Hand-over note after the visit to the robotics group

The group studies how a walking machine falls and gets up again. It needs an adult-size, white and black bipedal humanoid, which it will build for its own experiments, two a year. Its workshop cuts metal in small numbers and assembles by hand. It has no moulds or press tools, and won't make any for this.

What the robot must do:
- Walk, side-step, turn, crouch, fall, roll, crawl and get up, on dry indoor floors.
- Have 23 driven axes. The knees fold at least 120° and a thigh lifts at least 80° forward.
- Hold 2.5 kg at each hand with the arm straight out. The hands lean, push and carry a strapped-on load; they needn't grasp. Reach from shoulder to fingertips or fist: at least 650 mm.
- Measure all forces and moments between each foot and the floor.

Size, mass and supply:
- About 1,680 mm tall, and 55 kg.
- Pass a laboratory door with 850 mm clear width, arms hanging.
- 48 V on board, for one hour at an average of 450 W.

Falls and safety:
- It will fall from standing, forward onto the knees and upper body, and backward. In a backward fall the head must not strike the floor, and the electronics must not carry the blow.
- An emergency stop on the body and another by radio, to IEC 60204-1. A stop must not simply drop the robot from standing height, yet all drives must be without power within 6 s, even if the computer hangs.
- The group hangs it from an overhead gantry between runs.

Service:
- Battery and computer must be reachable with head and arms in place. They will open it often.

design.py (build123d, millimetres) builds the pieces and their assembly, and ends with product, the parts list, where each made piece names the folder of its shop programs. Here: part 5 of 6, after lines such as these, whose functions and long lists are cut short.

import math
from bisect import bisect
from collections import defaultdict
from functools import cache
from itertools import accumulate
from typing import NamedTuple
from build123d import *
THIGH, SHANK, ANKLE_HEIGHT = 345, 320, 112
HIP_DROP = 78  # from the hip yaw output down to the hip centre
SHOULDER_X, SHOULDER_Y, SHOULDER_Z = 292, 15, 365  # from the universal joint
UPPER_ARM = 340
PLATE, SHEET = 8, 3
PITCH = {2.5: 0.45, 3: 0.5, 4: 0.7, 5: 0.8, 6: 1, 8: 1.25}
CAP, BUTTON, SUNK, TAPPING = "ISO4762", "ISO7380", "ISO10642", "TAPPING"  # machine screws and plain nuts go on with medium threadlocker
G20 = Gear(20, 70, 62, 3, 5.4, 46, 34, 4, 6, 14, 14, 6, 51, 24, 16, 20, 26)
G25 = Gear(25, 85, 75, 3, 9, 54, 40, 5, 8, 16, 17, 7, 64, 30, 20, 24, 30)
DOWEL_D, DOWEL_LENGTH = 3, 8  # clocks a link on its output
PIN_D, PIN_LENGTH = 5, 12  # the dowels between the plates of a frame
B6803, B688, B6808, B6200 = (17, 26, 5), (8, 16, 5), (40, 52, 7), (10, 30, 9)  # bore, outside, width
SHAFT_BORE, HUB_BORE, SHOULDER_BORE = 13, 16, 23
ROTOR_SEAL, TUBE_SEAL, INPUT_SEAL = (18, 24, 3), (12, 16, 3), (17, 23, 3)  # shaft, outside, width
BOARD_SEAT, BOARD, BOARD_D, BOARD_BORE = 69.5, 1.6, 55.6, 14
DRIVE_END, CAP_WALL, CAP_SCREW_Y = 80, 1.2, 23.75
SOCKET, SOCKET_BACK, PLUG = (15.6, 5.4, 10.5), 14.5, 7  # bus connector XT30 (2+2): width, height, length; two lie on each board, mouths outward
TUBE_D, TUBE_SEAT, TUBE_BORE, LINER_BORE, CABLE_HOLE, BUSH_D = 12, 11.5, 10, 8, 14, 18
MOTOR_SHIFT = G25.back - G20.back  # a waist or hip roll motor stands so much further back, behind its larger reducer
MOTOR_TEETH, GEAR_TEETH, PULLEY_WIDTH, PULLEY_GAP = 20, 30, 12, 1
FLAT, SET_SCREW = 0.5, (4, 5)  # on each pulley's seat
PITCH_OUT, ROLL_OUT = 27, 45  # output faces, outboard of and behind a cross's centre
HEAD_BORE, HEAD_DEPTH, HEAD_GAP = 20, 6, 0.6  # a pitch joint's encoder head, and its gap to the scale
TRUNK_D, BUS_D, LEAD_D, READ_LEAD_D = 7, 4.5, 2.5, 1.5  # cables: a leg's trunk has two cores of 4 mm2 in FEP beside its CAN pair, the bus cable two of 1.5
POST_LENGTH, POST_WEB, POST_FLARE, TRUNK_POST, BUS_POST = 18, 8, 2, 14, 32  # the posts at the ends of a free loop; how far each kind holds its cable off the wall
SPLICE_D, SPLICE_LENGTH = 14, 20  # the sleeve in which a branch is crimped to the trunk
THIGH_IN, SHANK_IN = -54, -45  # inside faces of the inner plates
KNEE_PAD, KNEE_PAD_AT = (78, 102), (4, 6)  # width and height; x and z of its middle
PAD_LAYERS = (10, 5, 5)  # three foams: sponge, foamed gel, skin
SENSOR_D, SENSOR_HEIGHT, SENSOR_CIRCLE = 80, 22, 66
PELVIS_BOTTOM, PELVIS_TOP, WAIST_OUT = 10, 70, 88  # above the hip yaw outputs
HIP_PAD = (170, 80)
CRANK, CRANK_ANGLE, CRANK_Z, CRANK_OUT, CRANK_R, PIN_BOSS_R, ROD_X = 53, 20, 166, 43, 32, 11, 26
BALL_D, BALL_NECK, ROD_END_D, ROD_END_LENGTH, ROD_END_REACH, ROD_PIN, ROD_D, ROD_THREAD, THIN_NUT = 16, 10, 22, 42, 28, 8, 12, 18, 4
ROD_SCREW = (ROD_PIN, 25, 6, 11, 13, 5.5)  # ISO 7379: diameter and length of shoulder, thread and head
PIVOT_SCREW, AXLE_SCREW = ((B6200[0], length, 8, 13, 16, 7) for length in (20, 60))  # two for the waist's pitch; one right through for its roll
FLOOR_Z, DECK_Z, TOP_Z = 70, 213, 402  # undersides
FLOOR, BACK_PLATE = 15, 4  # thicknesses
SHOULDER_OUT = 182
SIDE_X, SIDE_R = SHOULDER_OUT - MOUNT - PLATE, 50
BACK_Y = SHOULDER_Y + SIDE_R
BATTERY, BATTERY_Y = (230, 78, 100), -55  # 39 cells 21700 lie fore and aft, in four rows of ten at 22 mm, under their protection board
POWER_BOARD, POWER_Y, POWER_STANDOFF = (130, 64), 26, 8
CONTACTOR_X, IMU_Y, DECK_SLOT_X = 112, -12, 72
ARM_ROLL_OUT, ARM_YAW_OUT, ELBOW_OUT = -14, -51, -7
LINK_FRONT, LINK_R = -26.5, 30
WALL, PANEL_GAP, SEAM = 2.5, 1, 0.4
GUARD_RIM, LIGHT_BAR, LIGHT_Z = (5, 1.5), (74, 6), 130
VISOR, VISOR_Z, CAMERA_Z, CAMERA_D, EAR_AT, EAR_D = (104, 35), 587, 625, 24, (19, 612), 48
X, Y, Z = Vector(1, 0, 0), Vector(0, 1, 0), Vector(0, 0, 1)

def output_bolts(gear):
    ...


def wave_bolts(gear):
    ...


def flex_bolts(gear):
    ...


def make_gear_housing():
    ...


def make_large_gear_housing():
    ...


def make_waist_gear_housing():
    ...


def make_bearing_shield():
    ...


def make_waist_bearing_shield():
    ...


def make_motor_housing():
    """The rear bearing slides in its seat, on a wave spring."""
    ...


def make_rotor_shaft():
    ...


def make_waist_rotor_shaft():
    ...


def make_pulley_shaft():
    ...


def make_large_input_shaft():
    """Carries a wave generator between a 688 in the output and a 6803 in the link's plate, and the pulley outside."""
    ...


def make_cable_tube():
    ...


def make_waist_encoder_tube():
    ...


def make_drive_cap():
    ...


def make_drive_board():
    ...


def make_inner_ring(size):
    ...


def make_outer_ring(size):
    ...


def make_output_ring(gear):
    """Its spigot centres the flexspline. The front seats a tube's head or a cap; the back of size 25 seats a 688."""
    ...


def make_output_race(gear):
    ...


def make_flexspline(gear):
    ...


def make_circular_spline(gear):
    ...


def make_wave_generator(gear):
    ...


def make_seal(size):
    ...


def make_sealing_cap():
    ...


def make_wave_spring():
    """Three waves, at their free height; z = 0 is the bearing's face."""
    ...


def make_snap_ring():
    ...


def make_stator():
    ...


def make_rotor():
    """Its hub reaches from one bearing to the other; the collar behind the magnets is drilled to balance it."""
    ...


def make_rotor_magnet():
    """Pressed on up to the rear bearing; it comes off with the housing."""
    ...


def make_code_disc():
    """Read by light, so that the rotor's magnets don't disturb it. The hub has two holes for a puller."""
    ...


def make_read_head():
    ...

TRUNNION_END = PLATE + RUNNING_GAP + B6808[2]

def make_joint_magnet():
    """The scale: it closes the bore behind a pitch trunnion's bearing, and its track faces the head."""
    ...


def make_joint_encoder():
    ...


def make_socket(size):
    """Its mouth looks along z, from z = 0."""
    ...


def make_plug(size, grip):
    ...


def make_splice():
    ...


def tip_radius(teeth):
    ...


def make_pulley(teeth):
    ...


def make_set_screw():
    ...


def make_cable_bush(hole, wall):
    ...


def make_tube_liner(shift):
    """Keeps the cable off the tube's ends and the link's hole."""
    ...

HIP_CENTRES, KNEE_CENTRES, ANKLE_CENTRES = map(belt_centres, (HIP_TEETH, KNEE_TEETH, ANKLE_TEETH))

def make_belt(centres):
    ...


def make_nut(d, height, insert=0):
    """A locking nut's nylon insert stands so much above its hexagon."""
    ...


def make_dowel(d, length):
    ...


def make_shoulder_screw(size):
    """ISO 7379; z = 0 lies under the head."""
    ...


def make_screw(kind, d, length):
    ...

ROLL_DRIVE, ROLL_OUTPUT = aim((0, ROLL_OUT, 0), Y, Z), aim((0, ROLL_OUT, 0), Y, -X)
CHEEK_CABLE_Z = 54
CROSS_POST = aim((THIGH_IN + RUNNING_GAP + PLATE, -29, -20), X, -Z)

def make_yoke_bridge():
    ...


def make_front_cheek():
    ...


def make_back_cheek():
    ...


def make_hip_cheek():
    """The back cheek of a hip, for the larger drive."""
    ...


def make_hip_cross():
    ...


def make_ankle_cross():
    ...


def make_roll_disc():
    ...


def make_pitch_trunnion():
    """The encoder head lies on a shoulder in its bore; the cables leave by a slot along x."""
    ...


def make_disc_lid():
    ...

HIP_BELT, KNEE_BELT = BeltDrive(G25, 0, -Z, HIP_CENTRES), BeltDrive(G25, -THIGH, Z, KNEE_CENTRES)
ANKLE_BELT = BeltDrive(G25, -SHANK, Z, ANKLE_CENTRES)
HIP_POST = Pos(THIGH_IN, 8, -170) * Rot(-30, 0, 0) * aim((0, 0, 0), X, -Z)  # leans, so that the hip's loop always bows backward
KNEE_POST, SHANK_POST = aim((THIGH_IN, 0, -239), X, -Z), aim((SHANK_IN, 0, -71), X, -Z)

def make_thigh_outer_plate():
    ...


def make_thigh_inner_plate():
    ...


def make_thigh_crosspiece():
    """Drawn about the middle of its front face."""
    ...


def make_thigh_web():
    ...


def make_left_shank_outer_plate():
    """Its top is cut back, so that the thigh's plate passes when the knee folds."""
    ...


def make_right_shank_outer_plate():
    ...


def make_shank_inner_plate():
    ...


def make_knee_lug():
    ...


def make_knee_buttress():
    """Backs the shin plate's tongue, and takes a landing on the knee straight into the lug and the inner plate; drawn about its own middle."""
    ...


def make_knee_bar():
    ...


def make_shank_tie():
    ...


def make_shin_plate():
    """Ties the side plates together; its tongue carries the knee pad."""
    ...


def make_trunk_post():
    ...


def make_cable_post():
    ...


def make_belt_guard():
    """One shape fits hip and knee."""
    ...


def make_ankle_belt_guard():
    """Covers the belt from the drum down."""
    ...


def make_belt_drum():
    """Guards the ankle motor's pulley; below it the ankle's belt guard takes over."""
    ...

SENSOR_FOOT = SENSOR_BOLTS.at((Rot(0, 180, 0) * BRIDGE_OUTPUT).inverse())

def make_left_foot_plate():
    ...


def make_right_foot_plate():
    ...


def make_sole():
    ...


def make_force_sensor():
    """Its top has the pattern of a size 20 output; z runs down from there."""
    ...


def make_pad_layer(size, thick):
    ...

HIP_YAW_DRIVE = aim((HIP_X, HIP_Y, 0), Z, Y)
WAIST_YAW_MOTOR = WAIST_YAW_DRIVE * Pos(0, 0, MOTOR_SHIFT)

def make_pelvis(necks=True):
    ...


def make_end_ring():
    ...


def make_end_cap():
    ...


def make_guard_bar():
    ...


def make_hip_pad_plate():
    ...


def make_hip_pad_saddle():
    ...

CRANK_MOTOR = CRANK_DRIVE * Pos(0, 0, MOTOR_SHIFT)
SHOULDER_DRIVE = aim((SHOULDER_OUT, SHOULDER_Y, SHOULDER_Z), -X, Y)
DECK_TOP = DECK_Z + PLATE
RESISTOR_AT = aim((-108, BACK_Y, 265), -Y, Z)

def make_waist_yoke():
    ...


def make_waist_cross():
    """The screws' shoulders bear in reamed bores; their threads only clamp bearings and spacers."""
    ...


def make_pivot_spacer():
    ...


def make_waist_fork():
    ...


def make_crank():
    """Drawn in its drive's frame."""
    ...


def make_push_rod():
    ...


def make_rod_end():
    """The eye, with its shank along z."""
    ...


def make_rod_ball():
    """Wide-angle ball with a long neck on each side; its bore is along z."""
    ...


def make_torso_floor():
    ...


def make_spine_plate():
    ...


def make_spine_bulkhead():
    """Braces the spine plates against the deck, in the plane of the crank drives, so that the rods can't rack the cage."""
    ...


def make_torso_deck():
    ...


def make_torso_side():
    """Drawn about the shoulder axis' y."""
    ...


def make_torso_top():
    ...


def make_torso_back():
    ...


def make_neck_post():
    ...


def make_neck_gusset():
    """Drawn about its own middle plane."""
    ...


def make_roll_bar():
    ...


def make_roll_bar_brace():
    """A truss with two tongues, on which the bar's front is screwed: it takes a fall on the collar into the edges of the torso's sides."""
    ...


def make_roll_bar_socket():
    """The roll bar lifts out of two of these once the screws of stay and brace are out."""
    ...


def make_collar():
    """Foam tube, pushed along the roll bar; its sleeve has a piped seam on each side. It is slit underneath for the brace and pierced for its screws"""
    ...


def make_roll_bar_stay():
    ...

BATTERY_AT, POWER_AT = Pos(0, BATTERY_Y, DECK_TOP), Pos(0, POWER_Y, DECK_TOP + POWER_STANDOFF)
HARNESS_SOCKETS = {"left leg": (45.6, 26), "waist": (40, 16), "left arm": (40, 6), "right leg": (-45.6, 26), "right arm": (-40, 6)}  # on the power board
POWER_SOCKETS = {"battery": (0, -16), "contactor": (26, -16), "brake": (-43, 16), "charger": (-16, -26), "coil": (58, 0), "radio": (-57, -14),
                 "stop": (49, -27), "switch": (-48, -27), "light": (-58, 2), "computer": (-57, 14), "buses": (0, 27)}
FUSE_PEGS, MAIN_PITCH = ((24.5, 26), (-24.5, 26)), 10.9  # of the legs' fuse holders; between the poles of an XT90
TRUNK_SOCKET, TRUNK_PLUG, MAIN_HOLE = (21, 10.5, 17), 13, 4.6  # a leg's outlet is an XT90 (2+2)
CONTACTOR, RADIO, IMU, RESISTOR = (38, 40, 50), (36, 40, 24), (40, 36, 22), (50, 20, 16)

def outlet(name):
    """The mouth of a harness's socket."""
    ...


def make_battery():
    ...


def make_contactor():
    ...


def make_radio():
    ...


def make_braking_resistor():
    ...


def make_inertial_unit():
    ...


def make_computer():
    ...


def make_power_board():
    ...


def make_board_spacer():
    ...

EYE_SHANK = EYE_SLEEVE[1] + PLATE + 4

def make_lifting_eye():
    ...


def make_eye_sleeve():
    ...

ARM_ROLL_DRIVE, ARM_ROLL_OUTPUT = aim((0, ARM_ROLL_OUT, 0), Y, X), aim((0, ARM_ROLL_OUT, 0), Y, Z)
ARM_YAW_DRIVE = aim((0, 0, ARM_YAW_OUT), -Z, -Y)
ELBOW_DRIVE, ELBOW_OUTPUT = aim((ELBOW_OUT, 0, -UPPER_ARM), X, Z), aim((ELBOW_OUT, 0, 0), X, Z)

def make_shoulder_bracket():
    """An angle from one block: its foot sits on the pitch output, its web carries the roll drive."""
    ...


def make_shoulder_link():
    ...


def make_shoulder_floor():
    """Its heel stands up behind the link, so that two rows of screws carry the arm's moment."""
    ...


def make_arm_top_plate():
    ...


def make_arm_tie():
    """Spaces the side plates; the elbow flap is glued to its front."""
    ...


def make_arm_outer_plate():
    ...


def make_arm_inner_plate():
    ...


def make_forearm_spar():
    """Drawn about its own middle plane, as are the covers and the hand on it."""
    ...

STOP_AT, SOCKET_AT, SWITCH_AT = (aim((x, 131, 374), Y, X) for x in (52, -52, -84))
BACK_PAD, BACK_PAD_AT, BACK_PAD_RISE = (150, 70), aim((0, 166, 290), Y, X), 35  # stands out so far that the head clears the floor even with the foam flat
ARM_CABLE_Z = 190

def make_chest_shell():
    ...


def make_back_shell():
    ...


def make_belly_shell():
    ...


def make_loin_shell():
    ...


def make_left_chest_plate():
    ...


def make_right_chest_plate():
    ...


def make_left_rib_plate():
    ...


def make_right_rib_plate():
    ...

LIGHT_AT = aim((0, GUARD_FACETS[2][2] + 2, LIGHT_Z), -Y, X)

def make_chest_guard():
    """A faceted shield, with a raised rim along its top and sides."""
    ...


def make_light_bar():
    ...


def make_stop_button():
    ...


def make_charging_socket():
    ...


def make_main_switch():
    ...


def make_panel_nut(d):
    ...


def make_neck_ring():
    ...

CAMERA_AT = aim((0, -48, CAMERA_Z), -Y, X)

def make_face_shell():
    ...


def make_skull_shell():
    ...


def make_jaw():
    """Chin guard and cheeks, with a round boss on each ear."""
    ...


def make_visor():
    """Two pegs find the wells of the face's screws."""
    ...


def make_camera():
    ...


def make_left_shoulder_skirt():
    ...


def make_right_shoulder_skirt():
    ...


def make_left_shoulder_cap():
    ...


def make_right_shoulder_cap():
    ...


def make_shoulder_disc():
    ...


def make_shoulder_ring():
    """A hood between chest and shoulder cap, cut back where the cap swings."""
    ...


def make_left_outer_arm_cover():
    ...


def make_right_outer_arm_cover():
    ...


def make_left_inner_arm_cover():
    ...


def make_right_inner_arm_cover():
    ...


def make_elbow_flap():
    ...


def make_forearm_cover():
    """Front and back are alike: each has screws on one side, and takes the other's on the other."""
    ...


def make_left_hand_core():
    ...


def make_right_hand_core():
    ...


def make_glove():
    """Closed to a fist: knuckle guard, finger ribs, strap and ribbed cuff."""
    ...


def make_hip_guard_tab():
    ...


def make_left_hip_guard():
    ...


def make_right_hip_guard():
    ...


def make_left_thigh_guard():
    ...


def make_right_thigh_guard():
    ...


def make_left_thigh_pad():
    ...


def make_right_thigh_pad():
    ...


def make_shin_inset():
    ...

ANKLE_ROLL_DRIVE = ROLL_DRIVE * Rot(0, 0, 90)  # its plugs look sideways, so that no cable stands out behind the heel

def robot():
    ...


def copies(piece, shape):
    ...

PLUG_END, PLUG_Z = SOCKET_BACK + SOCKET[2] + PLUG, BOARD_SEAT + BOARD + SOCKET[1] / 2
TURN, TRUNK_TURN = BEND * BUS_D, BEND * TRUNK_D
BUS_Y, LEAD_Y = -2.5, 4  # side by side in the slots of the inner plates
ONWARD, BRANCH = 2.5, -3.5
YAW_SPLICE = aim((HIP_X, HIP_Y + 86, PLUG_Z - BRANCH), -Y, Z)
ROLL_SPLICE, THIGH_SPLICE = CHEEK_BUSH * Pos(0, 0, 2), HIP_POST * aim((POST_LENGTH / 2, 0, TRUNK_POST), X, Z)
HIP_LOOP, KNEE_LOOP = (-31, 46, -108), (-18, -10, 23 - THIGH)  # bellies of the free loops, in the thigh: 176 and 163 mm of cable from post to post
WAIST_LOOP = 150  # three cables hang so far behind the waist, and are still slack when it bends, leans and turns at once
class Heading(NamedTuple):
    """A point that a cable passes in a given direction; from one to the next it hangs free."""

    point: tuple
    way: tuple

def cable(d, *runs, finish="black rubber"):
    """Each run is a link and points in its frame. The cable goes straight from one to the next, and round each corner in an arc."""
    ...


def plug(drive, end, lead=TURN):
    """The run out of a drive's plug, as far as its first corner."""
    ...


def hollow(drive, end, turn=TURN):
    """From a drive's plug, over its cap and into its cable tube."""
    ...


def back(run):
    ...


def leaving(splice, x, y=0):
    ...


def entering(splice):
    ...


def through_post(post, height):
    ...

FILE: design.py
def leg_cables(pelvis, yoke, hip, thigh, shank, ankle, foot):
    """The trunk passes hip yaw and roll through their tubes, and ends in the thigh; its last branch goes on to the foot.
    At hip pitch and knee the cable only bends, in a free loop between two posts, and never tighter than 4.5 diameters. At the ankle's roll it hangs in a loop too."""
    heel = foot.at(Rot(0, 180, 0))
    hip_yaw, hip_roll, ankle_roll = pelvis.at(HIP_YAW_DRIVE), yoke.at(ROLL_DRIVE * Pos(0, 0, MOTOR_SHIFT)), heel.at(ANKLE_ROLL_DRIVE)
    hip_motor, knee_motor, ankle_motor = thigh.at(HIP_BELT.motor), thigh.at(KNEE_BELT.motor), shank.at(ANKLE_BELT.motor)
    first, second, last = pelvis.at(YAW_SPLICE), yoke.at(ROLL_SPLICE), thigh.at(THIGH_SPLICE)
    over, (x, y, _) = DRIVE_END + 2 + TRUNK_TURN, (CROSS_POST * Pos(0, 0, TRUNK_POST)).position
    cable(BUS_D, leaving(first, BRANCH), back(plug(hip_yaw, 1)))
    cable(TRUNK_D, (*leaving(first, ONWARD), (ONWARD, 0, SPLICE_LENGTH + 14)), (hip_yaw, (36.5, 0, over), (0, 0, over), (0, 0, BOARD_SEAT)),
          (yoke, (0, 0, HIP_DROP), (0, 0, CHEEK_CABLE_Z)), entering(second))
    cable(BUS_D, leaving(second, BRANCH), back(plug(hip_roll, 1, CHEEK_CABLE_Z + BRANCH - PLUG_END)))
    cable(TRUNK_D, leaving(second, ONWARD), (hip_roll, (CHEEK_CABLE_Z + ONWARD, 0, over), (0, 0, over), (0, 0, BOARD_SEAT)), (hip, (0, ROLL_OUT, 0), (0, 28, 0), (x, y, 20)),
          through_post(hip.at(CROSS_POST), TRUNK_POST), (thigh, Heading(HIP_LOOP, -Z)), through_post(thigh.at(HIP_POST), TRUNK_POST))
    cable(BUS_D, (*leaving(last, -BRANCH), (-BRANCH, 0, SPLICE_LENGTH + TURN), (2 * TURN - BRANCH, 0, SPLICE_LENGTH + TURN), (2 * TURN - BRANCH, 0, SPLICE_LENGTH - 8)), back(plug(hip_motor, 1)))
    x, y, z = (THIGH_SPLICE * Pos(-2, 3, 2 * SPLICE_LENGTH)).position
    cable(BUS_D, leaving(last, -2, 3), (thigh, (x, y, z), (x, y, KNEE_CENTRES - THIGH - PLUG_END - TURN)), back(plug(knee_motor, -1)))
    cable(BUS_D, leaving(last, -2, -3), (thigh, Heading((-30, -5, -215), Vector(7, 4, -4))), through_post(thigh.at(KNEE_POST), BUS_POST), (thigh, Heading(KNEE_LOOP, -Z)),
          through_post(shank.at(SHANK_POST), BUS_POST), (shank, Heading((0.5, 0, -96.5), Vector(5, 0, -1))), (ankle_motor, Heading((PLUG_END, 0, PLUG_Z), -X)))
    shank_side, ankle_turn = SHANK_IN - PLATE / 2, ANKLE_CENTRES - SHANK - PLUG_END - TURN
    behind, sensor_z = ROLL_OUT + PLUG_Z, HIP_DROP + SENSOR_HEIGHT / 2 + 2
    inboard, outboard = (plug(ankle_roll, end) for end in (1, -1))
    x = (ANKLE_ROLL_DRIVE * Pos(inboard[-1])).position.X
    cable(BUS_D, plug(ankle_motor, -1), (shank, (shank_side, BUS_Y, ankle_turn), (shank_side, BUS_Y, -SHANK - 1), Heading((shank_side + 20, BUS_Y, -SHANK - 1), X)),
          (heel, Heading((0, 62, CHEEK_CABLE_Z), Y), (0, behind, CHEEK_CABLE_Z), (x, behind, CHEEK_CABLE_Z)), back(inboard))
    cable(BUS_D, outboard, (heel, (-x, behind, sensor_z), (0, 70, sensor_z), (0, SENSOR_D / 2, sensor_z)))
    # The encoders' leads keep to the inner plates until they have passed the loops.
    for link, inside, belt, *run in ((thigh, THIGH_IN, HIP_BELT, (-60, -22, -88), (-60, -22, -HIP_CENTRES), (-22, -22, -HIP_CENTRES)),
                                     (thigh, THIGH_IN, KNEE_BELT, (-48, 16, -266), (-48, 16, KNEE_CENTRES - THIGH), (-18, 16, KNEE_CENTRES - THIGH)),
                                     (shank, SHANK_IN, ANKLE_BELT, (-24, 2 * LEAD_Y, -224), (-20, 0, ANKLE_CENTRES - SHANK))):
        side, way, head = inside - PLATE + 2, belt.way.Z, inside - PLATE + TRUNNION_END - HEAD_DEPTH
        start = belt.z - 12 * way
        cable(LEAD_D, (link, (head, LEAD_Y, start), (side, LEAD_Y, start), (side, LEAD_Y, belt.z + 60 * way), *run),
              (link.at(belt.motor), (0, 0, DRIVE_END + 10), (0, 0, BOARD_SEAT + BOARD + 2)))


def arm_cables(torso, shoulder, link, upper):
    pitch, roll, yaw, elbow = torso.at(SHOULDER_DRIVE), shoulder.at(ARM_ROLL_DRIVE), upper.at(ARM_YAW_DRIVE), upper.at(ELBOW_DRIVE)
    x, y = HARNESS_SOCKETS["left arm"]
    front, rear = (SHOULDER_Y + end * (PLUG_END + TURN) for end in (-1, 1))
    cable(BUS_D, (torso, harness("left arm"), (x, POWER_Y + y, SHOULDER_Z - 34), (x, front, SHOULDER_Z - 34), (x, front, SHOULDER_Z)), back(plug(pitch, -1)))
    outside, socket_y = SIDE_X + PLATE + 5, ARM_ROLL_OUT + PLUG_Z
    spare = [(outside, SHOULDER_Y + y, z) for y, z in ((0, 300), (60, 300), (60, 240), (0, 240))]  # a loose loop, drawn out through the shell as the arm lifts
    cable(BUS_D, plug(pitch, 1), (torso, (SHOULDER_OUT - PLUG_Z, rear, 300), (SHOULDER_OUT - PLUG_Z, SHOULDER_Y, 300), *spare, (outside, SHOULDER_Y, ARM_CABLE_Z + 7),
                                  Heading((outside + 16, SHOULDER_Y, ARM_CABLE_Z - 9), (1, 0, -1)), Heading((outside + 33, SHOULDER_Y + 2, ARM_CABLE_Z - 16), X),
                                  Heading((outside + 56, SHOULDER_Y + 8, ARM_CABLE_Z + 8), (0.1, 0.2, 1))),
          (shoulder, Heading((-84, socket_y, -TURN - 8), Z), (-84, socket_y, 0)), back(plug(roll, -1)))
    groove = ARM_YAW_OUT + 9
    cable(BUS_D, (*plug(roll, 1), Heading((PLUG_END + TURN, TURN + 2, PLUG_Z - 6), (0, 1, -0.35))),
          (link, Heading((8, LINK_R + 12, groove), (-1, -1, 0)), Heading((0, LINK_R - 6, groove), -Y), (0, -1.4, groove), (0, -1.4, ARM_YAW_OUT - 20)), back(hollow(yaw, -1)))
    cable(BUS_D, plug(yaw, 1), (upper, (0, -PLUG_END - TURN, -165), (0, 0, -210), (0, 0, -282)), back(plug(elbow, 1, UPPER_ARM - 282 - PLUG_END)))


def harness(name):
    return tuple((outlet(name) * Pos(0, 0, TRUNK_PLUG if name.endswith("leg") else PLUG)).position)


def body_cables(pelvis, torso):
    left, right = (torso._replace(side=side) for side in (1, -1))

    def down(name, turn=TURN, beyond=0):
        """From a harness plug over the board's edge and down through the deck."""
        x, y, z = harness(name)
        return (x, y, z), (x, y, z + turn), (DECK_SLOT_X + beyond, y, z + turn), (DECK_SLOT_X, y, DECK_TOP + 6), (DECK_SLOT_X, y, DECK_Z - 4)

    def lead(d, socket, height, *points, pole=0, finish="black rubber"):
        """From a socket on the power board up to that height, and on."""
        x, y, z = (POWER_AT * Pos(*POWER_SOCKETS[socket], BOARD + 2) * Pos(pole, 0, 0)).position
        cable(d, (torso, (x, y, z), (x, y, height), *points), finish=finish)

    for half in (left, right):
        cable(TRUNK_D, (half, *down("left leg", TRUNK_TURN, 42), (DECK_SLOT_X, 76, 160), (44, 62, 100), Heading((44, 68, 64), (0, 0.6, -1)), Heading((60, WAIST_LOOP + 15, -14), -Z)),
              entering(pelvis._replace(side=half.side).at(YAW_SPLICE)))
    cranks, behind = [half.at(CRANK_MOTOR) for half in (left, right)], PLUG_END + TURN + 8
    cable(BUS_D, (left, *down("waist"), (DECK_SLOT_X, behind, CRANK_Z)), back(plug(cranks[0], 1, behind - PLUG_END)))
    cable(BUS_D, plug(cranks[0], -1, 24), back(plug(cranks[1], -1, 24)))
    cable(BUS_D, plug(cranks[1], 1, 52), (torso, (0, PLUG_END + 52, CRANK_Z), (0, 64, 100), Heading((0, 68, 64), (0, 0.6, -1)), Heading((0, WAIST_LOOP - 15, -44), -Z)),
          (pelvis, Heading((0, PLUG_END + 34, WAIST_OUT - MOTOR_SHIFT - PLUG_Z), -Y)), back(plug(pelvis.at(WAIST_YAW_MOTOR), 1, 4)))

    battery, computer = BATTERY_Y + BATTERY[1] / 2, BACK_Y + BACK_PLATE
    for side, colour in ((1, "red rubber"), (-1, "black rubber")):
        pole, y, height = side * MAIN_PITCH / 2, POWER_Y - 4 - 10 * side, 292 - 4 * side
        lead(5, "battery", 280, (pole, battery, 280), pole=pole, finish=colour)
        lead(5, "contactor", height, (CONTACTOR_X, y, height), (CONTACTOR_X, y, DECK_TOP + CONTACTOR[2]), pole=pole, finish="red rubber")
    lead(3, "coil", 282, (CONTACTOR_X - 12, POWER_Y + 15, 282), (CONTACTOR_X - 12, POWER_Y + 15, DECK_TOP + CONTACTOR[2]))
    x, y, z = RESISTOR_AT.position + (6, 0, 18)
    lead(4, "brake", z + 28, (x, 20, z + 28), (x, 20, z), (x, y - RESISTOR[2], z))
    lead(4, "radio", 272, (-CONTACTOR_X, POWER_Y, 272), (-CONTACTOR_X, POWER_Y, DECK_TOP + RADIO[2]))
    for socket, seat, depth in (("stop", STOP_AT, 32), ("charger", SOCKET_AT, 20)):
        x, y, z = seat.position
        lead(4, socket, 330, (x, 44, z), (x, y - depth, z))
    x, y, z = SWITCH_AT.position
    lead(3, "switch", 320, (-56, 44, 356), (-56, 80, 356), (x, 80, z), (x, y - 24, z))
    lead(4, "computer", 296, (POWER_SOCKETS["computer"][0], computer, 296))
    lead(4.5, "buses", 300, (0, computer, 300))
    beside, ahead, under = 6 - SIDE_X, BATTERY_Y - BATTERY[1] / 2 - 6, DECK_Z - 7
    lead(LEAD_D, "light", 252, (beside, -4, 252), (beside, ahead, 252), (beside, ahead, under), (-60, ahead, under), (0, -84, LIGHT_Z), tuple(LIGHT_AT.position))
    cable(3, (torso, (0, IMU_Y, TOP_Z - IMU[2]), (0, IMU_Y, 344), (16, 30, 344), (16, computer, 344)))
    cable(3.5, (torso, (0, CAMERA_AT.position.Y + 18, CAMERA_Z), (0, 24, CAMERA_Z), (0, 24, 372), (-16, 24, 344), (-16, computer, 344)))


# ================================================================ the product
AL6061, AL6063, AL7075, STEEL, NYLON, ACETAL = "aluminium 6061-T6", "aluminium 6063-T6", "aluminium 7075-T6", "alloy steel 42CrMo4", "PA12", "acetal (POM)"
BLACK, BLUE, RED, BRASS, BRONZE, TITANIUM = (f"{colour} anodised aluminium" for colour in ("#16171a", "#1787b8", "#8c1f24", "#c2a04e", "#8f7d58", "#8a8070"))
GLOSS_BLACK, GLOSS_WHITE, MATT = "#0e0e10 paint", "#f2f1ee paint", "#232325 rubber"
MOTOR = "frameless motor 50 x 14, 48 V, 8000 rpm, 0.54 N m at 11 A rated, 1.75 N m peak"


def made(name, material, finish):
    return {"folder": name.lower().replace(" ", "_"), "material": material, "finish": finish}


def bought(name, grams, finish="steel", **more):
    return {"bought": name, "grams": grams, "finish": finish, **more}


def stud(d, pitch, z0, z1, male=True):
    return {"male": male, "d": d, "pitch": pitch, "from": [0, 0, z0], "to": [0, 0, z1]}


def shoulder_thread(size):
    _, length, thread, reach, _, _ = size
    return stud(thread, PITCH[thread], -length, -length - reach)


def hub_thread(teeth):
    return {"male": False, "d": SET_SCREW[0], "pitch": PITCH[SET_SCREW[0]], "from": [0, tip_radius(teeth) - 2, PULLEY_WIDTH / 2], "to": [0, HUB_BORE / 2 - 0.2, PULLEY_WIDTH / 2]}


def tapped(b, depth):
    ends = [[list((spot * Pos(0, 0, -z)).position) for z in (b.grip, b.grip + depth)] for spot in b.spots]
    return [{"male": False, "d": b.d, "pitch": PITCH[b.d], "from": start, "to": end} for start, end in ends]


def wave_threads(gear):
    return tapped(wave_bolts(gear), gear.flange[1] - gear.back + gear.spline)


if __name__ == "__main__":
    order = robot()
    assembly = Compound(children=[
        *copies("Pelvis", make_pelvis()),  # Pelvis
        *copies("Waist yoke", make_waist_yoke()),  # Waist yoke
        *copies("End cap", make_end_cap()),  # End cap
        *copies("End ring", make_end_ring()),  # End ring
        *copies("Guard bar", make_guard_bar()),  # Guard bar
        *copies("Hip pad plate", make_hip_pad_plate()),  # Hip pad plate
        *copies("Hip pad saddle", make_hip_pad_saddle()),  # Hip pad saddle
        *copies("Large gear housing", make_large_gear_housing()),  # Large gear housing
        *copies("Waist gear housing", make_waist_gear_housing()),  # Waist gear housing
        *copies("Waist bearing shield", make_waist_bearing_shield()),  # Waist bearing shield
        *copies("Gear housing", make_gear_housing()),  # Gear housing
        *copies("Drive cap", make_drive_cap()),  # Drive cap
        *copies("Roll disc", make_roll_disc()),  # Roll disc
        *copies("Bearing shield", make_bearing_shield()),  # Bearing shield
        *copies("Motor housing", make_motor_housing()),  # Motor housing
        *copies("Push rod", make_push_rod()),  # Push rod
        *copies("Roll bar stay", make_roll_bar_stay()),  # Roll bar stay
        *copies("Roll bar socket", make_roll_bar_socket()),  # Roll bar socket
        *copies("Cable tube", make_cable_tube()),  # Cable tube
        *copies("Waist encoder tube", make_waist_encoder_tube()),  # Waist encoder tube
        *copies("Pitch trunnion", make_pitch_trunnion()),  # Pitch trunnion
        *copies("Rotor shaft", make_rotor_shaft()),  # Rotor shaft
        *copies("Waist rotor shaft", make_waist_rotor_shaft()),  # Waist rotor shaft
        *copies("Pulley shaft", make_pulley_shaft()),  # Pulley shaft
        *copies("Large input shaft", make_large_input_shaft()),  # Large input shaft
        *copies("Waist cross", make_waist_cross()),  # Waist cross
        *copies("Disc lid", make_disc_lid()),  # Disc lid
        *copies("Thigh crosspiece", make_thigh_crosspiece()),  # Thigh crosspiece
        *copies("Belt drum", make_belt_drum()),  # Belt drum
        *copies("Yoke bridge", make_yoke_bridge()),  # Yoke bridge
        *copies("Front cheek", make_front_cheek()),  # Front cheek
        *copies("Back cheek", make_back_cheek()),  # Back cheek
        *copies("Hip cheek", make_hip_cheek()),  # Hip cheek
        *copies("Hip cross", make_hip_cross()),  # Hip cross
        *copies("Ankle cross", make_ankle_cross()),  # Ankle cross
        *copies("Thigh outer plate", make_thigh_outer_plate()),  # Thigh outer plate
        *copies("Thigh inner plate", make_thigh_inner_plate()),  # Thigh inner plate
        *copies("Left shank outer plate", make_left_shank_outer_plate()),  # Left shank outer plate
        *copies("Right shank outer plate", make_right_shank_outer_plate()),  # Right shank outer plate
        *copies("Shank inner plate", make_shank_inner_plate()),  # Shank inner plate
        *copies("Knee lug", make_knee_lug()),  # Knee lug
        *copies("Knee buttress", make_knee_buttress()),  # Knee buttress
        *copies("Knee bar", make_knee_bar()),  # Knee bar
        *copies("Shank tie", make_shank_tie()),  # Shank tie
        *copies("Torso floor", make_torso_floor()),  # Torso floor
        *copies("Neck post", make_neck_post()),  # Neck post
        *copies("Neck gusset", make_neck_gusset()),  # Neck gusset
        *copies("Left foot plate", make_left_foot_plate()),  # Left foot plate
        *copies("Right foot plate", make_right_foot_plate()),  # Right foot plate
        *copies("Crank", make_crank()),  # Crank
        *copies("Shoulder bracket", make_shoulder_bracket()),  # Shoulder bracket
        *copies("Shoulder link", make_shoulder_link()),  # Shoulder link
        *copies("Shoulder floor", make_shoulder_floor()),  # Shoulder floor
        *copies("Arm top plate", make_arm_top_plate()),  # Arm top plate
        *copies("Arm outer plate", make_arm_outer_plate()),  # Arm outer plate
        *copies("Arm inner plate", make_arm_inner_plate()),  # Arm inner plate
        *copies("Arm tie", make_arm_tie()),  # Arm tie
        *copies("Forearm spar", make_forearm_spar()),  # Forearm spar
        *copies("Waist fork", make_waist_fork()),  # Waist fork
        *copies("Thigh web", make_thigh_web()),  # Thigh web
        *copies("Shin plate", make_shin_plate()),  # Shin plate
        *copies("Spine plate", make_spine_plate()),  # Spine plate
        *copies("Spine bulkhead", make_spine_bulkhead()),  # Spine bulkhead
        *copies("Torso deck", make_torso_deck()),  # Torso deck
        *copies("Torso side", make_torso_side()),  # Torso side
        *copies("Torso top", make_torso_top()),  # Torso top
        *copies("Torso back", make_torso_back()),  # Torso back
        *copies("Roll bar", make_roll_bar()),  # Roll bar
        *copies("Roll bar brace", make_roll_bar_brace()),  # Roll bar brace
        *copies("Chest shell", make_chest_shell()),  # Chest shell
        *copies("Back shell", make_back_shell()),  # Back shell
        *copies("Belly shell", make_belly_shell()),  # Belly shell
        *copies("Loin shell", make_loin_shell()),  # Loin shell
        *copies("Chest guard", make_chest_guard()),  # Chest guard
        *copies("Neck ring", make_neck_ring()),  # Neck ring
        *copies("Face shell", make_face_shell()),  # Face shell
        *copies("Skull shell", make_skull_shell()),  # Skull shell
        *copies("Shoulder ring", make_shoulder_ring()),  # Shoulder ring
        *copies("Left shoulder skirt", make_left_shoulder_skirt()),  # Left shoulder skirt
        *copies("Right shoulder skirt", make_right_shoulder_skirt()),  # Right shoulder skirt
        *copies("Left inner arm cover", make_left_inner_arm_cover()),  # Left inner arm cover
        *copies("Right inner arm cover", make_right_inner_arm_cover()),  # Right inner arm cover
        *copies("Left thigh pad", make_left_thigh_pad()),  # Left thigh pad
        *copies("Right thigh pad", make_right_thigh_pad()),  # Right thigh pad
        *copies("Belt guard", make_belt_guard()),  # Belt guard
        *copies("Ankle belt guard", make_ankle_belt_guard()),  # Ankle belt guard
        *copies("Trunk post", make_trunk_post()),  # Trunk post
        *copies("Cable post", make_cable_post()),  # Cable post
        *copies("Left chest plate", make_left_chest_plate()),  # Left chest plate
        *copies("Right chest plate", make_right_chest_plate()),  # Right chest plate
        *copies("Left rib plate", make_left_rib_plate()),  # Left rib plate
        *copies("Right rib plate", make_right_rib_plate()),  # Right rib plate
        *copies("Jaw", make_jaw()),  # Jaw
        *copies("Left shoulder cap", make_left_shoulder_cap()),  # Left shoulder cap
        *copies("Right shoulder cap", make_right_shoulder_cap()),  # Right shoulder cap
        *copies("Shoulder disc", make_shoulder_disc()),  # Shoulder disc
        *copies("Left outer arm cover", make_left_outer_arm_cover()),  # Left outer arm cover
        *copies("Right outer arm cover", make_right_outer_arm_cover()),  # Right outer arm cover
        *copies("Forearm cover", make_forearm_cover()),  # Forearm cover
        *copies("Left hip guard", make_left_hip_guard()),  # Left hip guard
        *copies("Right hip guard", make_right_hip_guard()),  # Right hip guard
        *copies("Hip guard tab", make_hip_guard_tab()),  # Hip guard tab
        *copies("Left thigh guard", make_left_thigh_guard()),  # Left thigh guard
        *copies("Right thigh guard", make_right_thigh_guard()),  # Right thigh guard
        *copies("Shin inset", make_shin_inset()),  # Shin inset
        *copies("Left hand core", make_left_hand_core()),  # Left hand core
        *copies("Right hand core", make_right_hand_core()),  # Right hand core
        *copies("Visor", make_visor()),  # Visor
        *copies("Sole", make_sole()),  # Sole
        *copies("Elbow flap", make_elbow_flap()),  # Elbow flap
        *copies("Drive board", make_drive_board()),  # Drive board
        *copies("Power board", make_power_board()),  # Power board
        *copies("Knee pad sponge", make_pad_layer(KNEE_PAD, PAD_LAYERS[0])),  # Knee pad sponge
        *copies("Knee pad gel", make_pad_layer(KNEE_PAD, PAD_LAYERS[1])),  # Knee pad gel
        *copies("Knee pad skin", make_pad_layer(KNEE_PAD, PAD_LAYERS[2])),  # Knee pad skin
        *copies("Back pad sponge", make_pad_layer(BACK_PAD, PAD_LAYERS[0])),  # Back pad sponge
        *copies("Back pad gel", make_pad_layer(BACK_PAD, PAD_LAYERS[1])),  # Back pad gel
        *copies("Back pad skin", make_pad_layer(BACK_PAD, PAD_LAYERS[2])),  # Back pad skin
        *copies("Hip pad sponge", make_pad_layer(HIP_PAD, PAD_LAYERS[0])),  # Hip pad sponge
        *copies("Hip pad gel", make_pad_layer(HIP_PAD, PAD_LAYERS[1])),  # Hip pad gel
        *copies("Hip pad skin", make_pad_layer(HIP_PAD, PAD_LAYERS[2])),  # Hip pad skin
        *copies("Bearing 6803 inner ring", make_inner_ring(B6803)),  # Bearing 6803 inner ring
        *copies("Bearing 6803 outer ring", make_outer_ring(B6803)),  # Bearing 6803 outer ring
        *copies("Bearing 688 inner ring", make_inner_ring(B688)),  # Bearing 688 inner ring
        *copies("Bearing 688 outer ring", make_outer_ring(B688)),  # Bearing 688 outer ring
        *copies("Bearing 6200 inner ring", make_inner_ring(B6200)),  # Bearing 6200 inner ring
        *copies("Bearing 6200 outer ring", make_outer_ring(B6200)),  # Bearing 6200 outer ring
        *copies("Bearing 6808 inner ring", make_inner_ring(B6808)),  # Bearing 6808 inner ring
        *copies("Bearing 6808 outer ring", make_outer_ring(B6808)),  # Bearing 6808 outer ring
        *copies("Output bearing 20 inner ring", make_output_ring(G20)),  # Output bearing 20 inner ring
        *copies("Output bearing 20 outer ring", make_output_race(G20)),  # Output bearing 20 outer ring
        *copies("Output bearing 25 inner ring", make_output_ring(G25)),  # Output bearing 25 inner ring
        *copies("Output bearing 25 outer ring", make_output_race(G25)),  # Output bearing 25 outer ring
        *copies("Flexspline 20 i100", make_flexspline(G20)),  # Flexspline 20 i100
        *copies("Circular spline 20 i100", make_circular_spline(G20)),  # Circular spline 20 i100
        *copies("Wave generator 20 i100", make_wave_generator(G20)),  # Wave generator 20 i100
        *copies("Flexspline 20 i160", make_flexspline(G20)),  # Flexspline 20 i160
        *copies("Circular spline 20 i160", make_circular_spline(G20)),  # Circular spline 20 i160
        *copies("Wave generator 20 i160", make_wave_generator(G20)),  # Wave generator 20 i160
        *copies("Flexspline 25 i100", make_flexspline(G25)),  # Flexspline 25 i100
        *copies("Circular spline 25 i100", make_circular_spline(G25)),  # Circular spline 25 i100
        *copies("Wave generator 25 i100", make_wave_generator(G25)),  # Wave generator 25 i100
        *copies("Flexspline 25 i160", make_flexspline(G25)),  # Flexspline 25 i160
        *copies("Circular spline 25 i160", make_circular_spline(G25)),  # Circular spline 25 i160
        *copies("Wave generator 25 i160", make_wave_generator(G25)),  # Wave generator 25 i160
        *copies("Stator", make_stator()),  # Stator
        *copies("Rotor", make_rotor()),  # Rotor
        *copies("Shaft seal", make_seal(ROTOR_SEAL)),  # Shaft seal
        *copies("Tube seal", make_seal(TUBE_SEAL)),  # Tube seal
        *copies("Input seal", make_seal(INPUT_SEAL)),  # Input seal
        *copies("Sealing cap", make_sealing_cap()),  # Sealing cap
        *copies("Wave spring", make_wave_spring()),  # Wave spring
        *copies("Snap ring", make_snap_ring()),  # Snap ring
        *copies("Rotor encoder ring", make_rotor_magnet()),  # Rotor encoder ring
        *copies("Output encoder ring", make_code_disc()),  # Output encoder ring
        *copies("Output encoder head", make_read_head()),  # Output encoder head
        *copies("Joint encoder ring", make_joint_magnet()),  # Joint encoder ring
        *copies("Joint encoder head", make_joint_encoder()),  # Joint encoder head
        *copies("Motor pulley", make_pulley(MOTOR_TEETH)),  # Motor pulley
        *copies("Reducer pulley", make_pulley(GEAR_TEETH)),  # Reducer pulley
        *copies("Hip belt", make_belt(HIP_CENTRES)),  # Hip belt
        *copies("Knee belt", make_belt(KNEE_CENTRES)),  # Knee belt
        *copies("Ankle belt", make_belt(ANKLE_CENTRES)),  # Ankle belt
        *copies("Bus socket", make_socket(SOCKET)),  # Bus socket
        *copies("Upright bus socket", make_socket(SOCKET)),  # Upright bus socket
        *copies("Bus plug", make_plug(SOCKET, PLUG)),  # Bus plug
        *copies("Trunk socket", make_socket(TRUNK_SOCKET)),  # Trunk socket
        *copies("Trunk plug", make_plug(TRUNK_SOCKET, TRUNK_PLUG)),  # Trunk plug
        *copies("Trunk splice", make_splice()),  # Trunk splice
        *copies("Dowel", make_dowel(DOWEL_D, DOWEL_LENGTH)),  # Dowel
        *copies("Frame dowel", make_dowel(PIN_D, PIN_LENGTH)),  # Frame dowel
        *copies("Locking nut M6", make_nut(6, 5.2, 1.8)),  # Locking nut M6
        *copies("Locking nut M8", make_nut(8, 6.8, 2.4)),  # Locking nut M8
        *copies("Thin nut M8", make_nut(8, THIN_NUT)),  # Thin nut M8
        *copies("Pivot screw", make_shoulder_screw(PIVOT_SCREW)),  # Pivot screw
        *copies("Axle screw", make_shoulder_screw(AXLE_SCREW)),  # Axle screw
        *copies("Pivot spacer", make_pivot_spacer()),  # Pivot spacer
        *copies("Rod screw", make_shoulder_screw(ROD_SCREW)),  # Rod screw
        *copies("Rod end", make_rod_end()),  # Rod end
        *copies("Rod end ball", make_rod_ball()),  # Rod end ball
        *copies("Lifting eye", make_lifting_eye()),  # Lifting eye
        *copies("Eye sleeve", make_eye_sleeve()),  # Eye sleeve
        *copies("Force sensor", make_force_sensor()),  # Force sensor
        *copies("Battery", make_battery()),  # Battery
        *copies("Contactor", make_contactor()),  # Contactor
        *copies("Braking resistor", make_braking_resistor()),  # Braking resistor
        *copies("Radio stop receiver", make_radio()),  # Radio stop receiver
        *copies("Inertial unit", make_inertial_unit()),  # Inertial unit
        *copies("Computer", make_computer()),  # Computer
        *copies("Board spacer", make_board_spacer()),  # Board spacer
        *copies("Stop button", make_stop_button()),  # Stop button
        *copies("Panel nut M22", make_panel_nut(22)),  # Panel nut M22
        *copies("Charging socket", make_charging_socket()),  # Charging socket
        *copies("Panel nut M16", make_panel_nut(16)),  # Panel nut M16
        *copies("Main switch", make_main_switch()),  # Main switch
        *copies("Light bar", make_light_bar()),  # Light bar
        *copies("Camera", make_camera()),  # Camera
        *copies("Collar", make_collar()),  # Collar
        *copies("Glove", make_glove()),  # Glove
        *copies("Set screw", make_set_screw()),  # Set screw
        *copies("Cable bush", make_cable_bush(BUSH_D, PLATE)),  # Cable bush
        *copies("Cap bush", make_cable_bush(BOARD_BORE, CAP_WALL)),  # Cap bush

        *copies("Tube liner", make_tube_liner(0)),  # Tube liner
        *copies("Long tube liner", make_tube_liner(MOTOR_SHIFT)),  # Long tube liner
        *copies("Button screw M3x6", make_screw(BUTTON, 3, 6)),  # Button screw M3x6
        *copies("Button screw M3x10", make_screw(BUTTON, 3, 10)),  # Button screw M3x10
        *copies("Button screw M3x25", make_screw(BUTTON, 3, 25)),  # Button screw M3x25
        *copies("Button screw M4x6", make_screw(BUTTON, 4, 6)),  # Button screw M4x6
        *copies("Button screw M4x10", make_screw(BUTTON, 4, 10)),  # Button screw M4x10
        *copies("Button screw M4x12", make_screw(BUTTON, 4, 12)),  # Button screw M4x12
        *copies("Button screw M4x30", make_screw(BUTTON, 4, 30)),  # Button screw M4x30
        *copies("Button screw M5x16", make_screw(BUTTON, 5, 16)),  # Button screw M5x16
        *copies("Cap screw M2.5x12", make_screw(CAP, 2.5, 12)),  # Cap screw M2.5x12
        *copies("Cap screw M3x6", make_screw(CAP, 3, 6)),  # Cap screw M3x6
        *copies("Cap screw M3x8", make_screw(CAP, 3, 8)),  # Cap screw M3x8
        *copies("Cap screw M3x10", make_screw(CAP, 3, 10)),  # Cap screw M3x10
        *copies("Cap screw M3x16", make_screw(CAP, 3, 16)),  # Cap screw M3x16
        *copies("Cap screw M3x30", make_screw(CAP, 3, 30)),  # Cap screw M3x30
        *copies("Cap screw M3x35", make_screw(CAP, 3, 35)),  # Cap screw M3x35
        *copies("Cap screw M4x8", make_screw(CAP, 4, 8)),  # Cap screw M4x8
        *copies("Cap screw M4x10", make_screw(CAP, 4, 10)),  # Cap screw M4x10
        *copies("Cap screw M4x12", make_screw(CAP, 4, 12)),  # Cap screw M4x12
        *copies("Cap screw M4x16", make_screw(CAP, 4, 16)),  # Cap screw M4x16
        *copies("Cap screw M5x8", make_screw(CAP, 5, 8)),  # Cap screw M5x8
        *copies("Cap screw M5x12", make_screw(CAP, 5, 12)),  # Cap screw M5x12
        *copies("Cap screw M5x20", make_screw(CAP, 5, 20)),  # Cap screw M5x20
        *copies("Cap screw M5x25", make_screw(CAP, 5, 25)),  # Cap screw M5x25
        *copies("Cap screw M6x20", make_screw(CAP, 6, 20)),  # Cap screw M6x20
        *copies("Countersunk screw M3x6", make_screw(SUNK, 3, 6)),  # Countersunk screw M3x6
        *copies("Countersunk screw M4x10", make_screw(SUNK, 4, 10)),  # Countersunk screw M4x10
        *copies("Countersunk screw M4x25", make_screw(SUNK, 4, 25)),  # Countersunk screw M4x25
        *copies("Countersunk screw M5x16", make_screw(SUNK, 5, 16)),  # Countersunk screw M5x16
        *copies("Tapping screw 2.9x9.5", make_screw(TAPPING, 2.9, 9.5)),  # Tapping screw 2.9x9.5
    ])

    def both(**moves):
        return {f"{side} {joint.replace('_', ' ')}": angle for joint, angle in moves.items() for side in ("left", "right")}

    def stride(front, back):
        return {f"{front} hip pitch": 32, f"{front} knee": 45, f"{front} ankle pitch": 12, f"{back} hip pitch": -4, f"{back} knee": 4, f"{back} ankle pitch": 8,
                f"{front} shoulder pitch": -15, f"{back} shoulder pitch": 35, "waist yaw": 10 if front == "left" else -10}

    product = {
        "name": "Multi-mode research humanoid",
        "yearly": 2,
        "pieces": {
            "Pelvis": made("Pelvis", AL6061, BRONZE),
            "Waist yoke": made("Waist yoke", AL7075, TITANIUM),
            "End cap": made("End cap", AL6061, RED),
            "End ring": made("End ring", ACETAL, "white plastic"),
            "Guard bar": made("Guard bar", STEEL, "zinc steel"),
            "Hip pad plate": made("Hip pad plate", AL6061, BLACK),
            "Hip pad saddle": made("Hip pad saddle", AL6061, BLACK),
            "Large gear housing": made("Large gear housing", AL6061, BRASS),
            "Waist gear housing": made("Waist gear housing", AL6061, BLUE),
            "Waist bearing shield": made("Waist bearing shield", AL6061, BLACK),
            "Gear housing": made("Gear housing", AL6061, BRASS),
            "Drive cap": made("Drive cap", AL6061, BRASS),
            "Roll disc": made("Roll disc", AL6061, BRASS),
            "Bearing shield": made("Bearing shield", AL6061, BLACK),
            "Motor housing": made("Motor housing", AL6061, BLACK),
            "Push rod": made("Push rod", AL6061, BLACK),
            "Roll bar stay": made("Roll bar stay", AL6061, BLACK),
            "Roll bar socket": made("Roll bar socket", AL6061, BLACK),
            "Cable tube": made("Cable tube", AL6061, BLACK),
            "Waist encoder tube": made("Waist encoder tube", AL6061, BLACK),
            "Pitch trunnion": made("Pitch trunnion", AL6061, BLACK),
            "Rotor shaft": made("Rotor shaft", STEEL, "steel"),
            "Waist rotor shaft": made("Waist rotor shaft", STEEL, "steel"),
            "Pulley shaft": made("Pulley shaft", STEEL, "steel"),
            "Large input shaft": made("Large input shaft", STEEL, "steel"),
            "Waist cross": made("Waist cross", STEEL, "steel"),
            "Disc lid": made("Disc lid", AL6061, BLUE),
            "Thigh crosspiece": made("Thigh crosspiece", AL6061, BLUE),
            "Belt drum": made("Belt drum", AL6061, BLUE),
            "Yoke bridge": made("Yoke bridge", AL7075, BLACK),
            "Front cheek": made("Front cheek", AL7075, BLACK),
            "Back cheek": made("Back cheek", AL7075, BLACK),
            "Hip cheek": made("Hip cheek", AL7075, BLACK),
            "Hip cross": made("Hip cross", AL7075, BLACK),
            "Ankle cross": made("Ankle cross", AL7075, BLACK),
            "Thigh outer plate": made("Thigh outer plate", AL7075, BLACK),
            "Thigh inner plate": made("Thigh inner plate", AL7075, BLACK),
            "Left shank outer plate": made("Left shank outer plate", AL7075, BLACK),
            "Right shank outer plate": made("Right shank outer plate", AL7075, BLACK),
            "Shank inner plate": made("Shank inner plate", AL7075, BLACK),
            "Knee lug": made("Knee lug", AL7075, BLACK),
            "Knee buttress": made("Knee buttress", AL7075, BLACK),
            "Knee bar": made("Knee bar", AL7075, BLACK),
            "Shank tie": made("Shank tie", AL7075, BLACK),
            "Torso floor": made("Torso floor", AL7075, BLACK),
            "Neck post": made("Neck post", AL7075, BLACK),
            "Neck gusset": made("Neck gusset", AL6061, BLACK),
            "Left foot plate": made("Left foot plate", AL7075, BLACK),
            "Right foot plate": made("Right foot plate", AL7075, BLACK),
            "Crank": made("Crank", AL7075, BLACK),
            "Shoulder bracket": made("Shoulder bracket", AL7075, BLACK),
            "Shoulder link": made("Shoulder link", AL7075, BLACK),
            "Shoulder floor": made("Shoulder floor", AL7075, BLACK),
            "Arm top plate": made("Arm top plate", AL7075, BLACK),
            "Arm outer plate": made("Arm outer plate", AL7075, BLACK),
            "Arm inner plate": made("Arm inner plate", AL7075, BLACK),
            "Arm tie": made("Arm tie", AL7075, BLACK),
            "Forearm spar": made("Forearm spar", AL7075, BLACK),
            "Waist fork": made("Waist fork", AL7075, "aluminium"),
            "Thigh web": made("Thigh web", AL6061, BLACK),
            "Shin plate": made("Shin plate", AL6061, BLACK),
            "Spine plate": made("Spine plate", AL6061, BLACK),
            "Spine bulkhead": made("Spine bulkhead", AL6061, BLACK),
            "Torso deck": made("Torso deck", AL6061, BLACK),
            "Torso side": made("Torso side", AL6061, BLACK),
            "Torso top": made("Torso top", AL6061, BLACK),
            "Torso back": made("Torso back", AL6061, BLACK),
            "Roll bar": made("Roll bar", AL6063, BLACK),
            "Roll bar brace": made("Roll bar brace", AL7075, BLACK),
            "Chest shell": made("Chest shell", NYLON, GLOSS_BLACK),
            "Back shell": made("Back shell", NYLON, GLOSS_BLACK),
            "Belly shell": made("Belly shell", NYLON, GLOSS_BLACK),
            "Loin shell": made("Loin shell", NYLON, GLOSS_BLACK),
            "Chest guard": made("Chest guard", NYLON, GLOSS_BLACK),
            "Neck ring": made("Neck ring", NYLON, GLOSS_BLACK),
            "Face shell": made("Face shell", NYLON, GLOSS_BLACK),
            "Skull shell": made("Skull shell", NYLON, GLOSS_BLACK),
            "Shoulder ring": made("Shoulder ring", NYLON, GLOSS_BLACK),
            "Left shoulder skirt": made("Left shoulder skirt", NYLON, GLOSS_BLACK),
            "Right shoulder skirt": made("Right shoulder skirt", NYLON, GLOSS_BLACK),
            "Left inner arm cover": made("Left inner arm cover", NYLON, GLOSS_BLACK),
            "Right inner arm cover": made("Right inner arm cover", NYLON, GLOSS_BLACK),
            "Left thigh pad": made("Left thigh pad", NYLON, GLOSS_BLACK),
            "Right thigh pad": made("Right thigh pad", NYLON, GLOSS_BLACK),
            "Belt guard": made("Belt guard", NYLON, GLOSS_BLACK),
            "Ankle belt guard": made("Ankle belt guard", NYLON, GLOSS_BLACK),
            "Trunk post": made("Trunk post", NYLON, "black plastic"),
            "Cable post": made("Cable post", NYLON, "black plastic"),
            "Left chest plate": made("Left chest plate", NYLON, GLOSS_WHITE),
            "Right chest plate": made("Right chest plate", NYLON, GLOSS_WHITE),
            "Left rib plate": made("Left rib plate", NYLON, GLOSS_WHITE),
            "Right rib plate": made("Right rib plate", NYLON, GLOSS_WHITE),
            "Jaw": made("Jaw", NYLON, GLOSS_WHITE),
            "Left shoulder cap": made("Left shoulder cap", NYLON, GLOSS_WHITE),
            "Right shoulder cap": made("Right shoulder cap", NYLON, GLOSS_WHITE),
            "Shoulder disc": made("Shoulder disc", NYLON, GLOSS_WHITE),
            "Left outer arm cover": made("Left outer arm cover", NYLON, GLOSS_WHITE),
            "Right outer arm cover": made("Right outer arm cover", NYLON, GLOSS_WHITE),
            "Forearm cover": made("Forearm cover", NYLON, GLOSS_WHITE),
            "Left hip guard": made("Left hip guard", NYLON, GLOSS_WHITE),
            "Right hip guard": made("Right hip guard", NYLON, GLOSS_WHITE),
            "Hip guard tab": made("Hip guard tab", NYLON, GLOSS_WHITE),
            "Left thigh guard": made("Left thigh guard", NYLON, GLOSS_WHITE),
            "Right thigh guard": made("Right thigh guard", NYLON, GLOSS_WHITE),
            "Shin inset": made("Shin inset", NYLON, GLOSS_WHITE),
            "Left hand core": made("Left hand core", NYLON, "grey plastic"),
            "Right hand core": made("Right hand core", NYLON, "grey plastic"),
            "Visor": made("Visor", "resin", "#4fa356 plastic"),
            "Sole": made("Sole", "rubber NR", "black rubber"),
            "Elbow flap": made("Elbow flap", "rubber CR", MATT),
            "Drive board": made("Drive board", "FR4", "green"),
            "Power board": made("Power board", "FR4", "green"),
            "Knee pad sponge": made("Knee pad sponge", "foam", MATT),
            "Knee pad gel": made("Knee pad gel", "foam", MATT),
            "Knee pad skin": made("Knee pad skin", "foam", MATT),
            "Back pad sponge": made("Back pad sponge", "foam", MATT),
            "Back pad gel": made("Back pad gel", "foam", MATT),
            "Back pad skin": made("Back pad skin", "foam", MATT),
            "Hip pad sponge": made("Hip pad sponge", "foam", MATT),
            "Hip pad gel": made("Hip pad gel", "foam", MATT),
            "Hip pad skin": made("Hip pad skin", "foam", MATT),
            "Bearing 6803 inner ring": {"bought": "BEARING 6803"},
            "Bearing 6803 outer ring": {"bought": "BEARING 6803"},
            "Bearing 688 inner ring": {"bought": "BEARING 688"},
            "Bearing 688 outer ring": {"bought": "BEARING 688"},
            "Bearing 6200 inner ring": {"bought": "BEARING 6200"},
            "Bearing 6200 outer ring": {"bought": "BEARING 6200"},
            "Bearing 6808 inner ring": bought("ball bearing 6808-2RS, 40 x 52 x 7", 12),
            "Bearing 6808 outer ring": bought("ball bearing 6808-2RS, 40 x 52 x 7", 21),
            "Output bearing 20 inner ring": bought("sealed crossed-roller output bearing, size 20", 130, threads=tapped(output_bolts(G20), 9) + tapped(flex_bolts(G20), 7)),
            "Output bearing 20 outer ring": bought("sealed crossed-roller output bearing, size 20", 160, "steel"),
            "Output bearing 25 inner ring": bought("sealed crossed-roller output bearing, size 25", 200, threads=tapped(output_bolts(G25), 9) + tapped(flex_bolts(G25), 7)),
            "Output bearing 25 outer ring": bought("sealed crossed-roller output bearing, size 25", 270, "steel"),
            "Flexspline 20 i100": bought("strain wave reducer set CSD-20-100-2A", 25),
            "Circular spline 20 i100": bought("strain wave reducer set CSD-20-100-2A", 65),
            "Wave generator 20 i100": bought("strain wave reducer set CSD-20-100-2A", 40, threads=wave_threads(G20)),
            "Flexspline 20 i160": bought("strain wave reducer set CSD-20-160-2A", 25),
            "Circular spline 20 i160": bought("strain wave reducer set CSD-20-160-2A", 65),
            "Wave generator 20 i160": bought("strain wave reducer set CSD-20-160-2A", 40, threads=wave_threads(G20)),
            "Flexspline 25 i100": bought("strain wave reducer set CSD-25-100-2A", 45),
            "Circular spline 25 i100": bought("strain wave reducer set CSD-25-100-2A", 115),
            "Wave generator 25 i100": bought("strain wave reducer set CSD-25-100-2A", 80, threads=wave_threads(G25)),
            "Flexspline 25 i160": bought("strain wave reducer set CSD-25-160-2A", 45),
            "Circular spline 25 i160": bought("strain wave reducer set CSD-25-160-2A", 115),
            "Wave generator 25 i160": bought("strain wave reducer set CSD-25-160-2A", 80, threads=wave_threads(G25)),
            "Stator": bought(MOTOR, 105, "copper"),
            "Rotor": bought(MOTOR, 30),
            "Shaft seal": bought("shaft seal 18 x 24 x 3", 1, "black rubber", material="rubber NBR"),
            "Tube seal": bought("shaft seal 12 x 16 x 3", 0.5, "black rubber", material="rubber NBR"),
            "Input seal": bought("shaft seal 17 x 23 x 3", 1, "black rubber", material="rubber NBR"),
            "Sealing cap": bought("end cap seal 16 x 4", 1, "black rubber", material="rubber NBR"),
            "Wave spring": bought("wave spring for a 26 mm bearing, 1.8 free, 35 N/mm, 28 N at 1 mm", 0.4, material="spring steel", flexible=True),
            "Snap ring": bought("snap ring SB 26 for a 26 mm bore, a circlip without lugs", 1, "blackened steel", material="spring steel", flexible=True),
            "Rotor encoder ring": bought("magnetic encoder ring 30 mm, 10 poles, on a steel hub", 7, "blackened steel"),
            "Output encoder ring": bought("reflective absolute code disc 26 mm, on an aluminium hub bored 11.5 H7", 2, "chrome"),
            "Output encoder head": bought("optical read head for a 26 mm absolute code disc, with its own EEPROM, SPI, 3.3 V 25 mA, on a six-pole lead", 0.2, "black plastic"),
            "Joint encoder ring": bought("inductive absolute ring encoder 34 x 20, SPI, 3.3 V", 7, "blackened steel"),
            "Joint encoder head": bought("inductive absolute ring encoder 34 x 20, SPI, 3.3 V", 7, "black plastic"),
            "Motor pulley": bought("timing pulley HTD 5M, 20 teeth, flanged, bore 16", 17, "aluminium", material=AL6061, threads=[hub_thread(MOTOR_TEETH)]),
            "Reducer pulley": bought("timing pulley HTD 5M, 30 teeth, bore 16", 44, BLUE, material=AL6061, threads=[hub_thread(GEAR_TEETH)]),
            "Hip belt": bought("timing belt HTD 350-5M-9", 12, "black rubber", material="rubber CR"),
            "Knee belt": bought("timing belt HTD 375-5M-9", 13, "black rubber", material="rubber CR"),
            "Ankle belt": bought("timing belt HTD 475-5M-9", 16, "black rubber", material="rubber CR"),
            "Bus socket": bought("connector XT30 (2+2), 15 A, 30 A peak, right angle", 3, "black plastic"),
            "Upright bus socket": bought("connector XT30 (2+2), 15 A, 30 A peak, upright", 3, "black plastic"),
            "Bus plug": bought("cable plug XT30 (2+2), 15 A, 30 A peak", 3, "black plastic"),
            "Trunk socket": bought("connector XT90 (2+2), 45 A, 90 A peak, upright", 8, "yellow plastic"),
            "Trunk plug": bought("cable plug XT90 (2+2), 45 A, 90 A peak", 9, "yellow plastic"),
            "Trunk splice": bought("four crimp splices in an adhesive-lined heat-shrink sleeve, 14 x 20", 6, "black plastic"),
            "Dowel": {"bought": "ISO2338 3x8"},
            "Frame dowel": {"bought": "ISO2338 5x12"},
            "Locking nut M6": {"bought": "ISO7040 M6"},
            "Locking nut M8": {"bought": "ISO7040 M8"},
            "Thin nut M8": {"bought": "ISO4035 M8"},
            "Pivot screw": bought("shoulder screw ISO 7379, 10 x 20, M8", 27, threads=[shoulder_thread(PIVOT_SCREW)]),
            "Axle screw": bought("shoulder screw ISO 7379, 10 x 60, M8", 52, threads=[shoulder_thread(AXLE_SCREW)]),
            "Pivot spacer": bought("steel spacer ring 15 x 10.1 x 3", 2.3),
            "Rod screw": bought("shoulder screw ISO 7379, 8 x 25, M6", 17, threads=[shoulder_thread(ROD_SCREW)]),
            "Rod end": bought("wide-angle rod end M8, eye 22, tilts 25 degrees", 26, threads=[stud(ROD_PIN, 1.25, ROD_END_D / 2 + 5, ROD_END_LENGTH)]),
            "Rod end ball": bought("wide-angle rod end M8, eye 22, tilts 25 degrees", 12),
            "Lifting eye": bought("long-shank lifting eye bolt M8 x 45", 68, "blackened steel", threads=[stud(8, 1.25, 0, -EYE_SHANK)]),
            "Eye sleeve": bought("spacer sleeve 20 x 8.4 x 33", 23, BLACK, material=AL6061),
            "Force sensor": bought("six-axis force and torque sensor, 80 x 22, CAN, 48 V", 290, BLACK, threads=tapped(output_bolts(G20), 9) + tapped(SENSOR_FOOT, 12)),
            "Battery": bought("lithium-ion battery 13S3P of 21700 cells 4 Ah 35 A, in a hard case, 48 V 560 Wh, 80 A, 120 A peak, with protection board, 80 A fuse, thermistor and keyed XT90 plug", 3000, "blue plastic"),
            "Contactor": bought("DC contactor 60 V 100 A, coil 12 V 3 W", 190, "black plastic"),
            "Braking resistor": bought("braking resistor 2.2 ohm in an aluminium case, 1200 J a stop, with thermal fuse", 35, BRASS),
            "Radio stop receiver": bought("radio stop receiver 12 V 1 W, with safety relay", 60, "grey plastic"),
            "Inertial unit": bought("inertial measurement unit, 5 V 0.5 W", 55, "orange paint"),
            "Computer": bought("fanless PC/104 computer with five CAN ports, 12 V 15 W", 800, "aluminium"),
            "Board spacer": bought("spacer sleeve 6 x 3.2 x 8", 0.2, "white plastic", material="PA6"),
            "Stop button": bought("emergency stop button 22 mm, normally closed, 24 V 3 A", 35, "red plastic", threads=[stud(22, 1, 0, -12)]),
            "Panel nut M22": bought("panel nut M22 x 1", 4, threads=[stud(22, 1, -WALL, -WALL - 3, False)]),
            "Charging socket": bought("charging socket GX16, 2 poles, 60 V 5 A", 12, "chrome", threads=[stud(16, 1, 0, -10)]),
            "Panel nut M16": bought("panel nut M16 x 1", 3, threads=[stud(16, 1, -WALL, -WALL - 3, False)]),
            "Main switch": bought("latching push-button switch 16 mm, 60 V 1 A", 14, "chrome", threads=[stud(16, 1, 0, -10)]),
            "Light bar": bought("LED light bar 74 mm, red, 12 V 0.5 W", 3, "#d8452c plastic"),
            "Camera": bought("USB camera 24 mm, 5 V 1 W", 15, "dark grey plastic"),
            "Collar": bought("roll bar padding, foam tube 66 x 14 in a fabric sleeve", 130, MATT, material="foam"),
            "Glove": bought("riding glove with knuckle guard, size XXL", 90, MATT, material="fabric"),
            "Set screw": {"bought": "ISO4026 M4x5"},
            "Cable bush": bought("cable bush 18 x 14 x 9", 1, "black plastic", material="PA6"),
            "Cap bush": bought("cable bush 14 x 10 x 2", 0.3, "black plastic", material="PA6"),
            "Tube liner": bought("nylon tube 10 x 8, cut to length", 2.5, "white plastic", material="PA12"),
            "Long tube liner": bought("nylon tube 10 x 8, cut to length", 2.6, "white plastic", material="PA12"),
            "Button screw M3x6": {"bought": "ISO7380 M3x6"},
            "Button screw M3x10": {"bought": "ISO7380 M3x10"},
            "Button screw M3x25": {"bought": "ISO7380 M3x25"},
            "Button screw M4x6": {"bought": "ISO7380 M4x6"},
            "Button screw M4x10": {"bought": "ISO7380 M4x10"},
            "Button screw M4x12": {"bought": "ISO7380 M4x12"},
            "Button screw M4x30": {"bought": "ISO7380 M4x30"},
            "Button screw M5x16": {"bought": "ISO7380 M5x16"},
            "Cap screw M2.5x12": {"bought": "ISO4762 M2.5x12"},
            "Cap screw M3x6": {"bought": "ISO4762 M3x6"},
            "Cap screw M3x8": {"bought": "ISO4762 M3x8"},
            "Cap screw M3x10": {"bought": "ISO4762 M3x10"},
            "Cap screw M3x16": {"bought": "ISO4762 M3x16"},
            "Cap screw M3x30": {"bought": "ISO4762 M3x30"},
            "Cap screw M3x35": {"bought": "ISO4762 M3x35"},
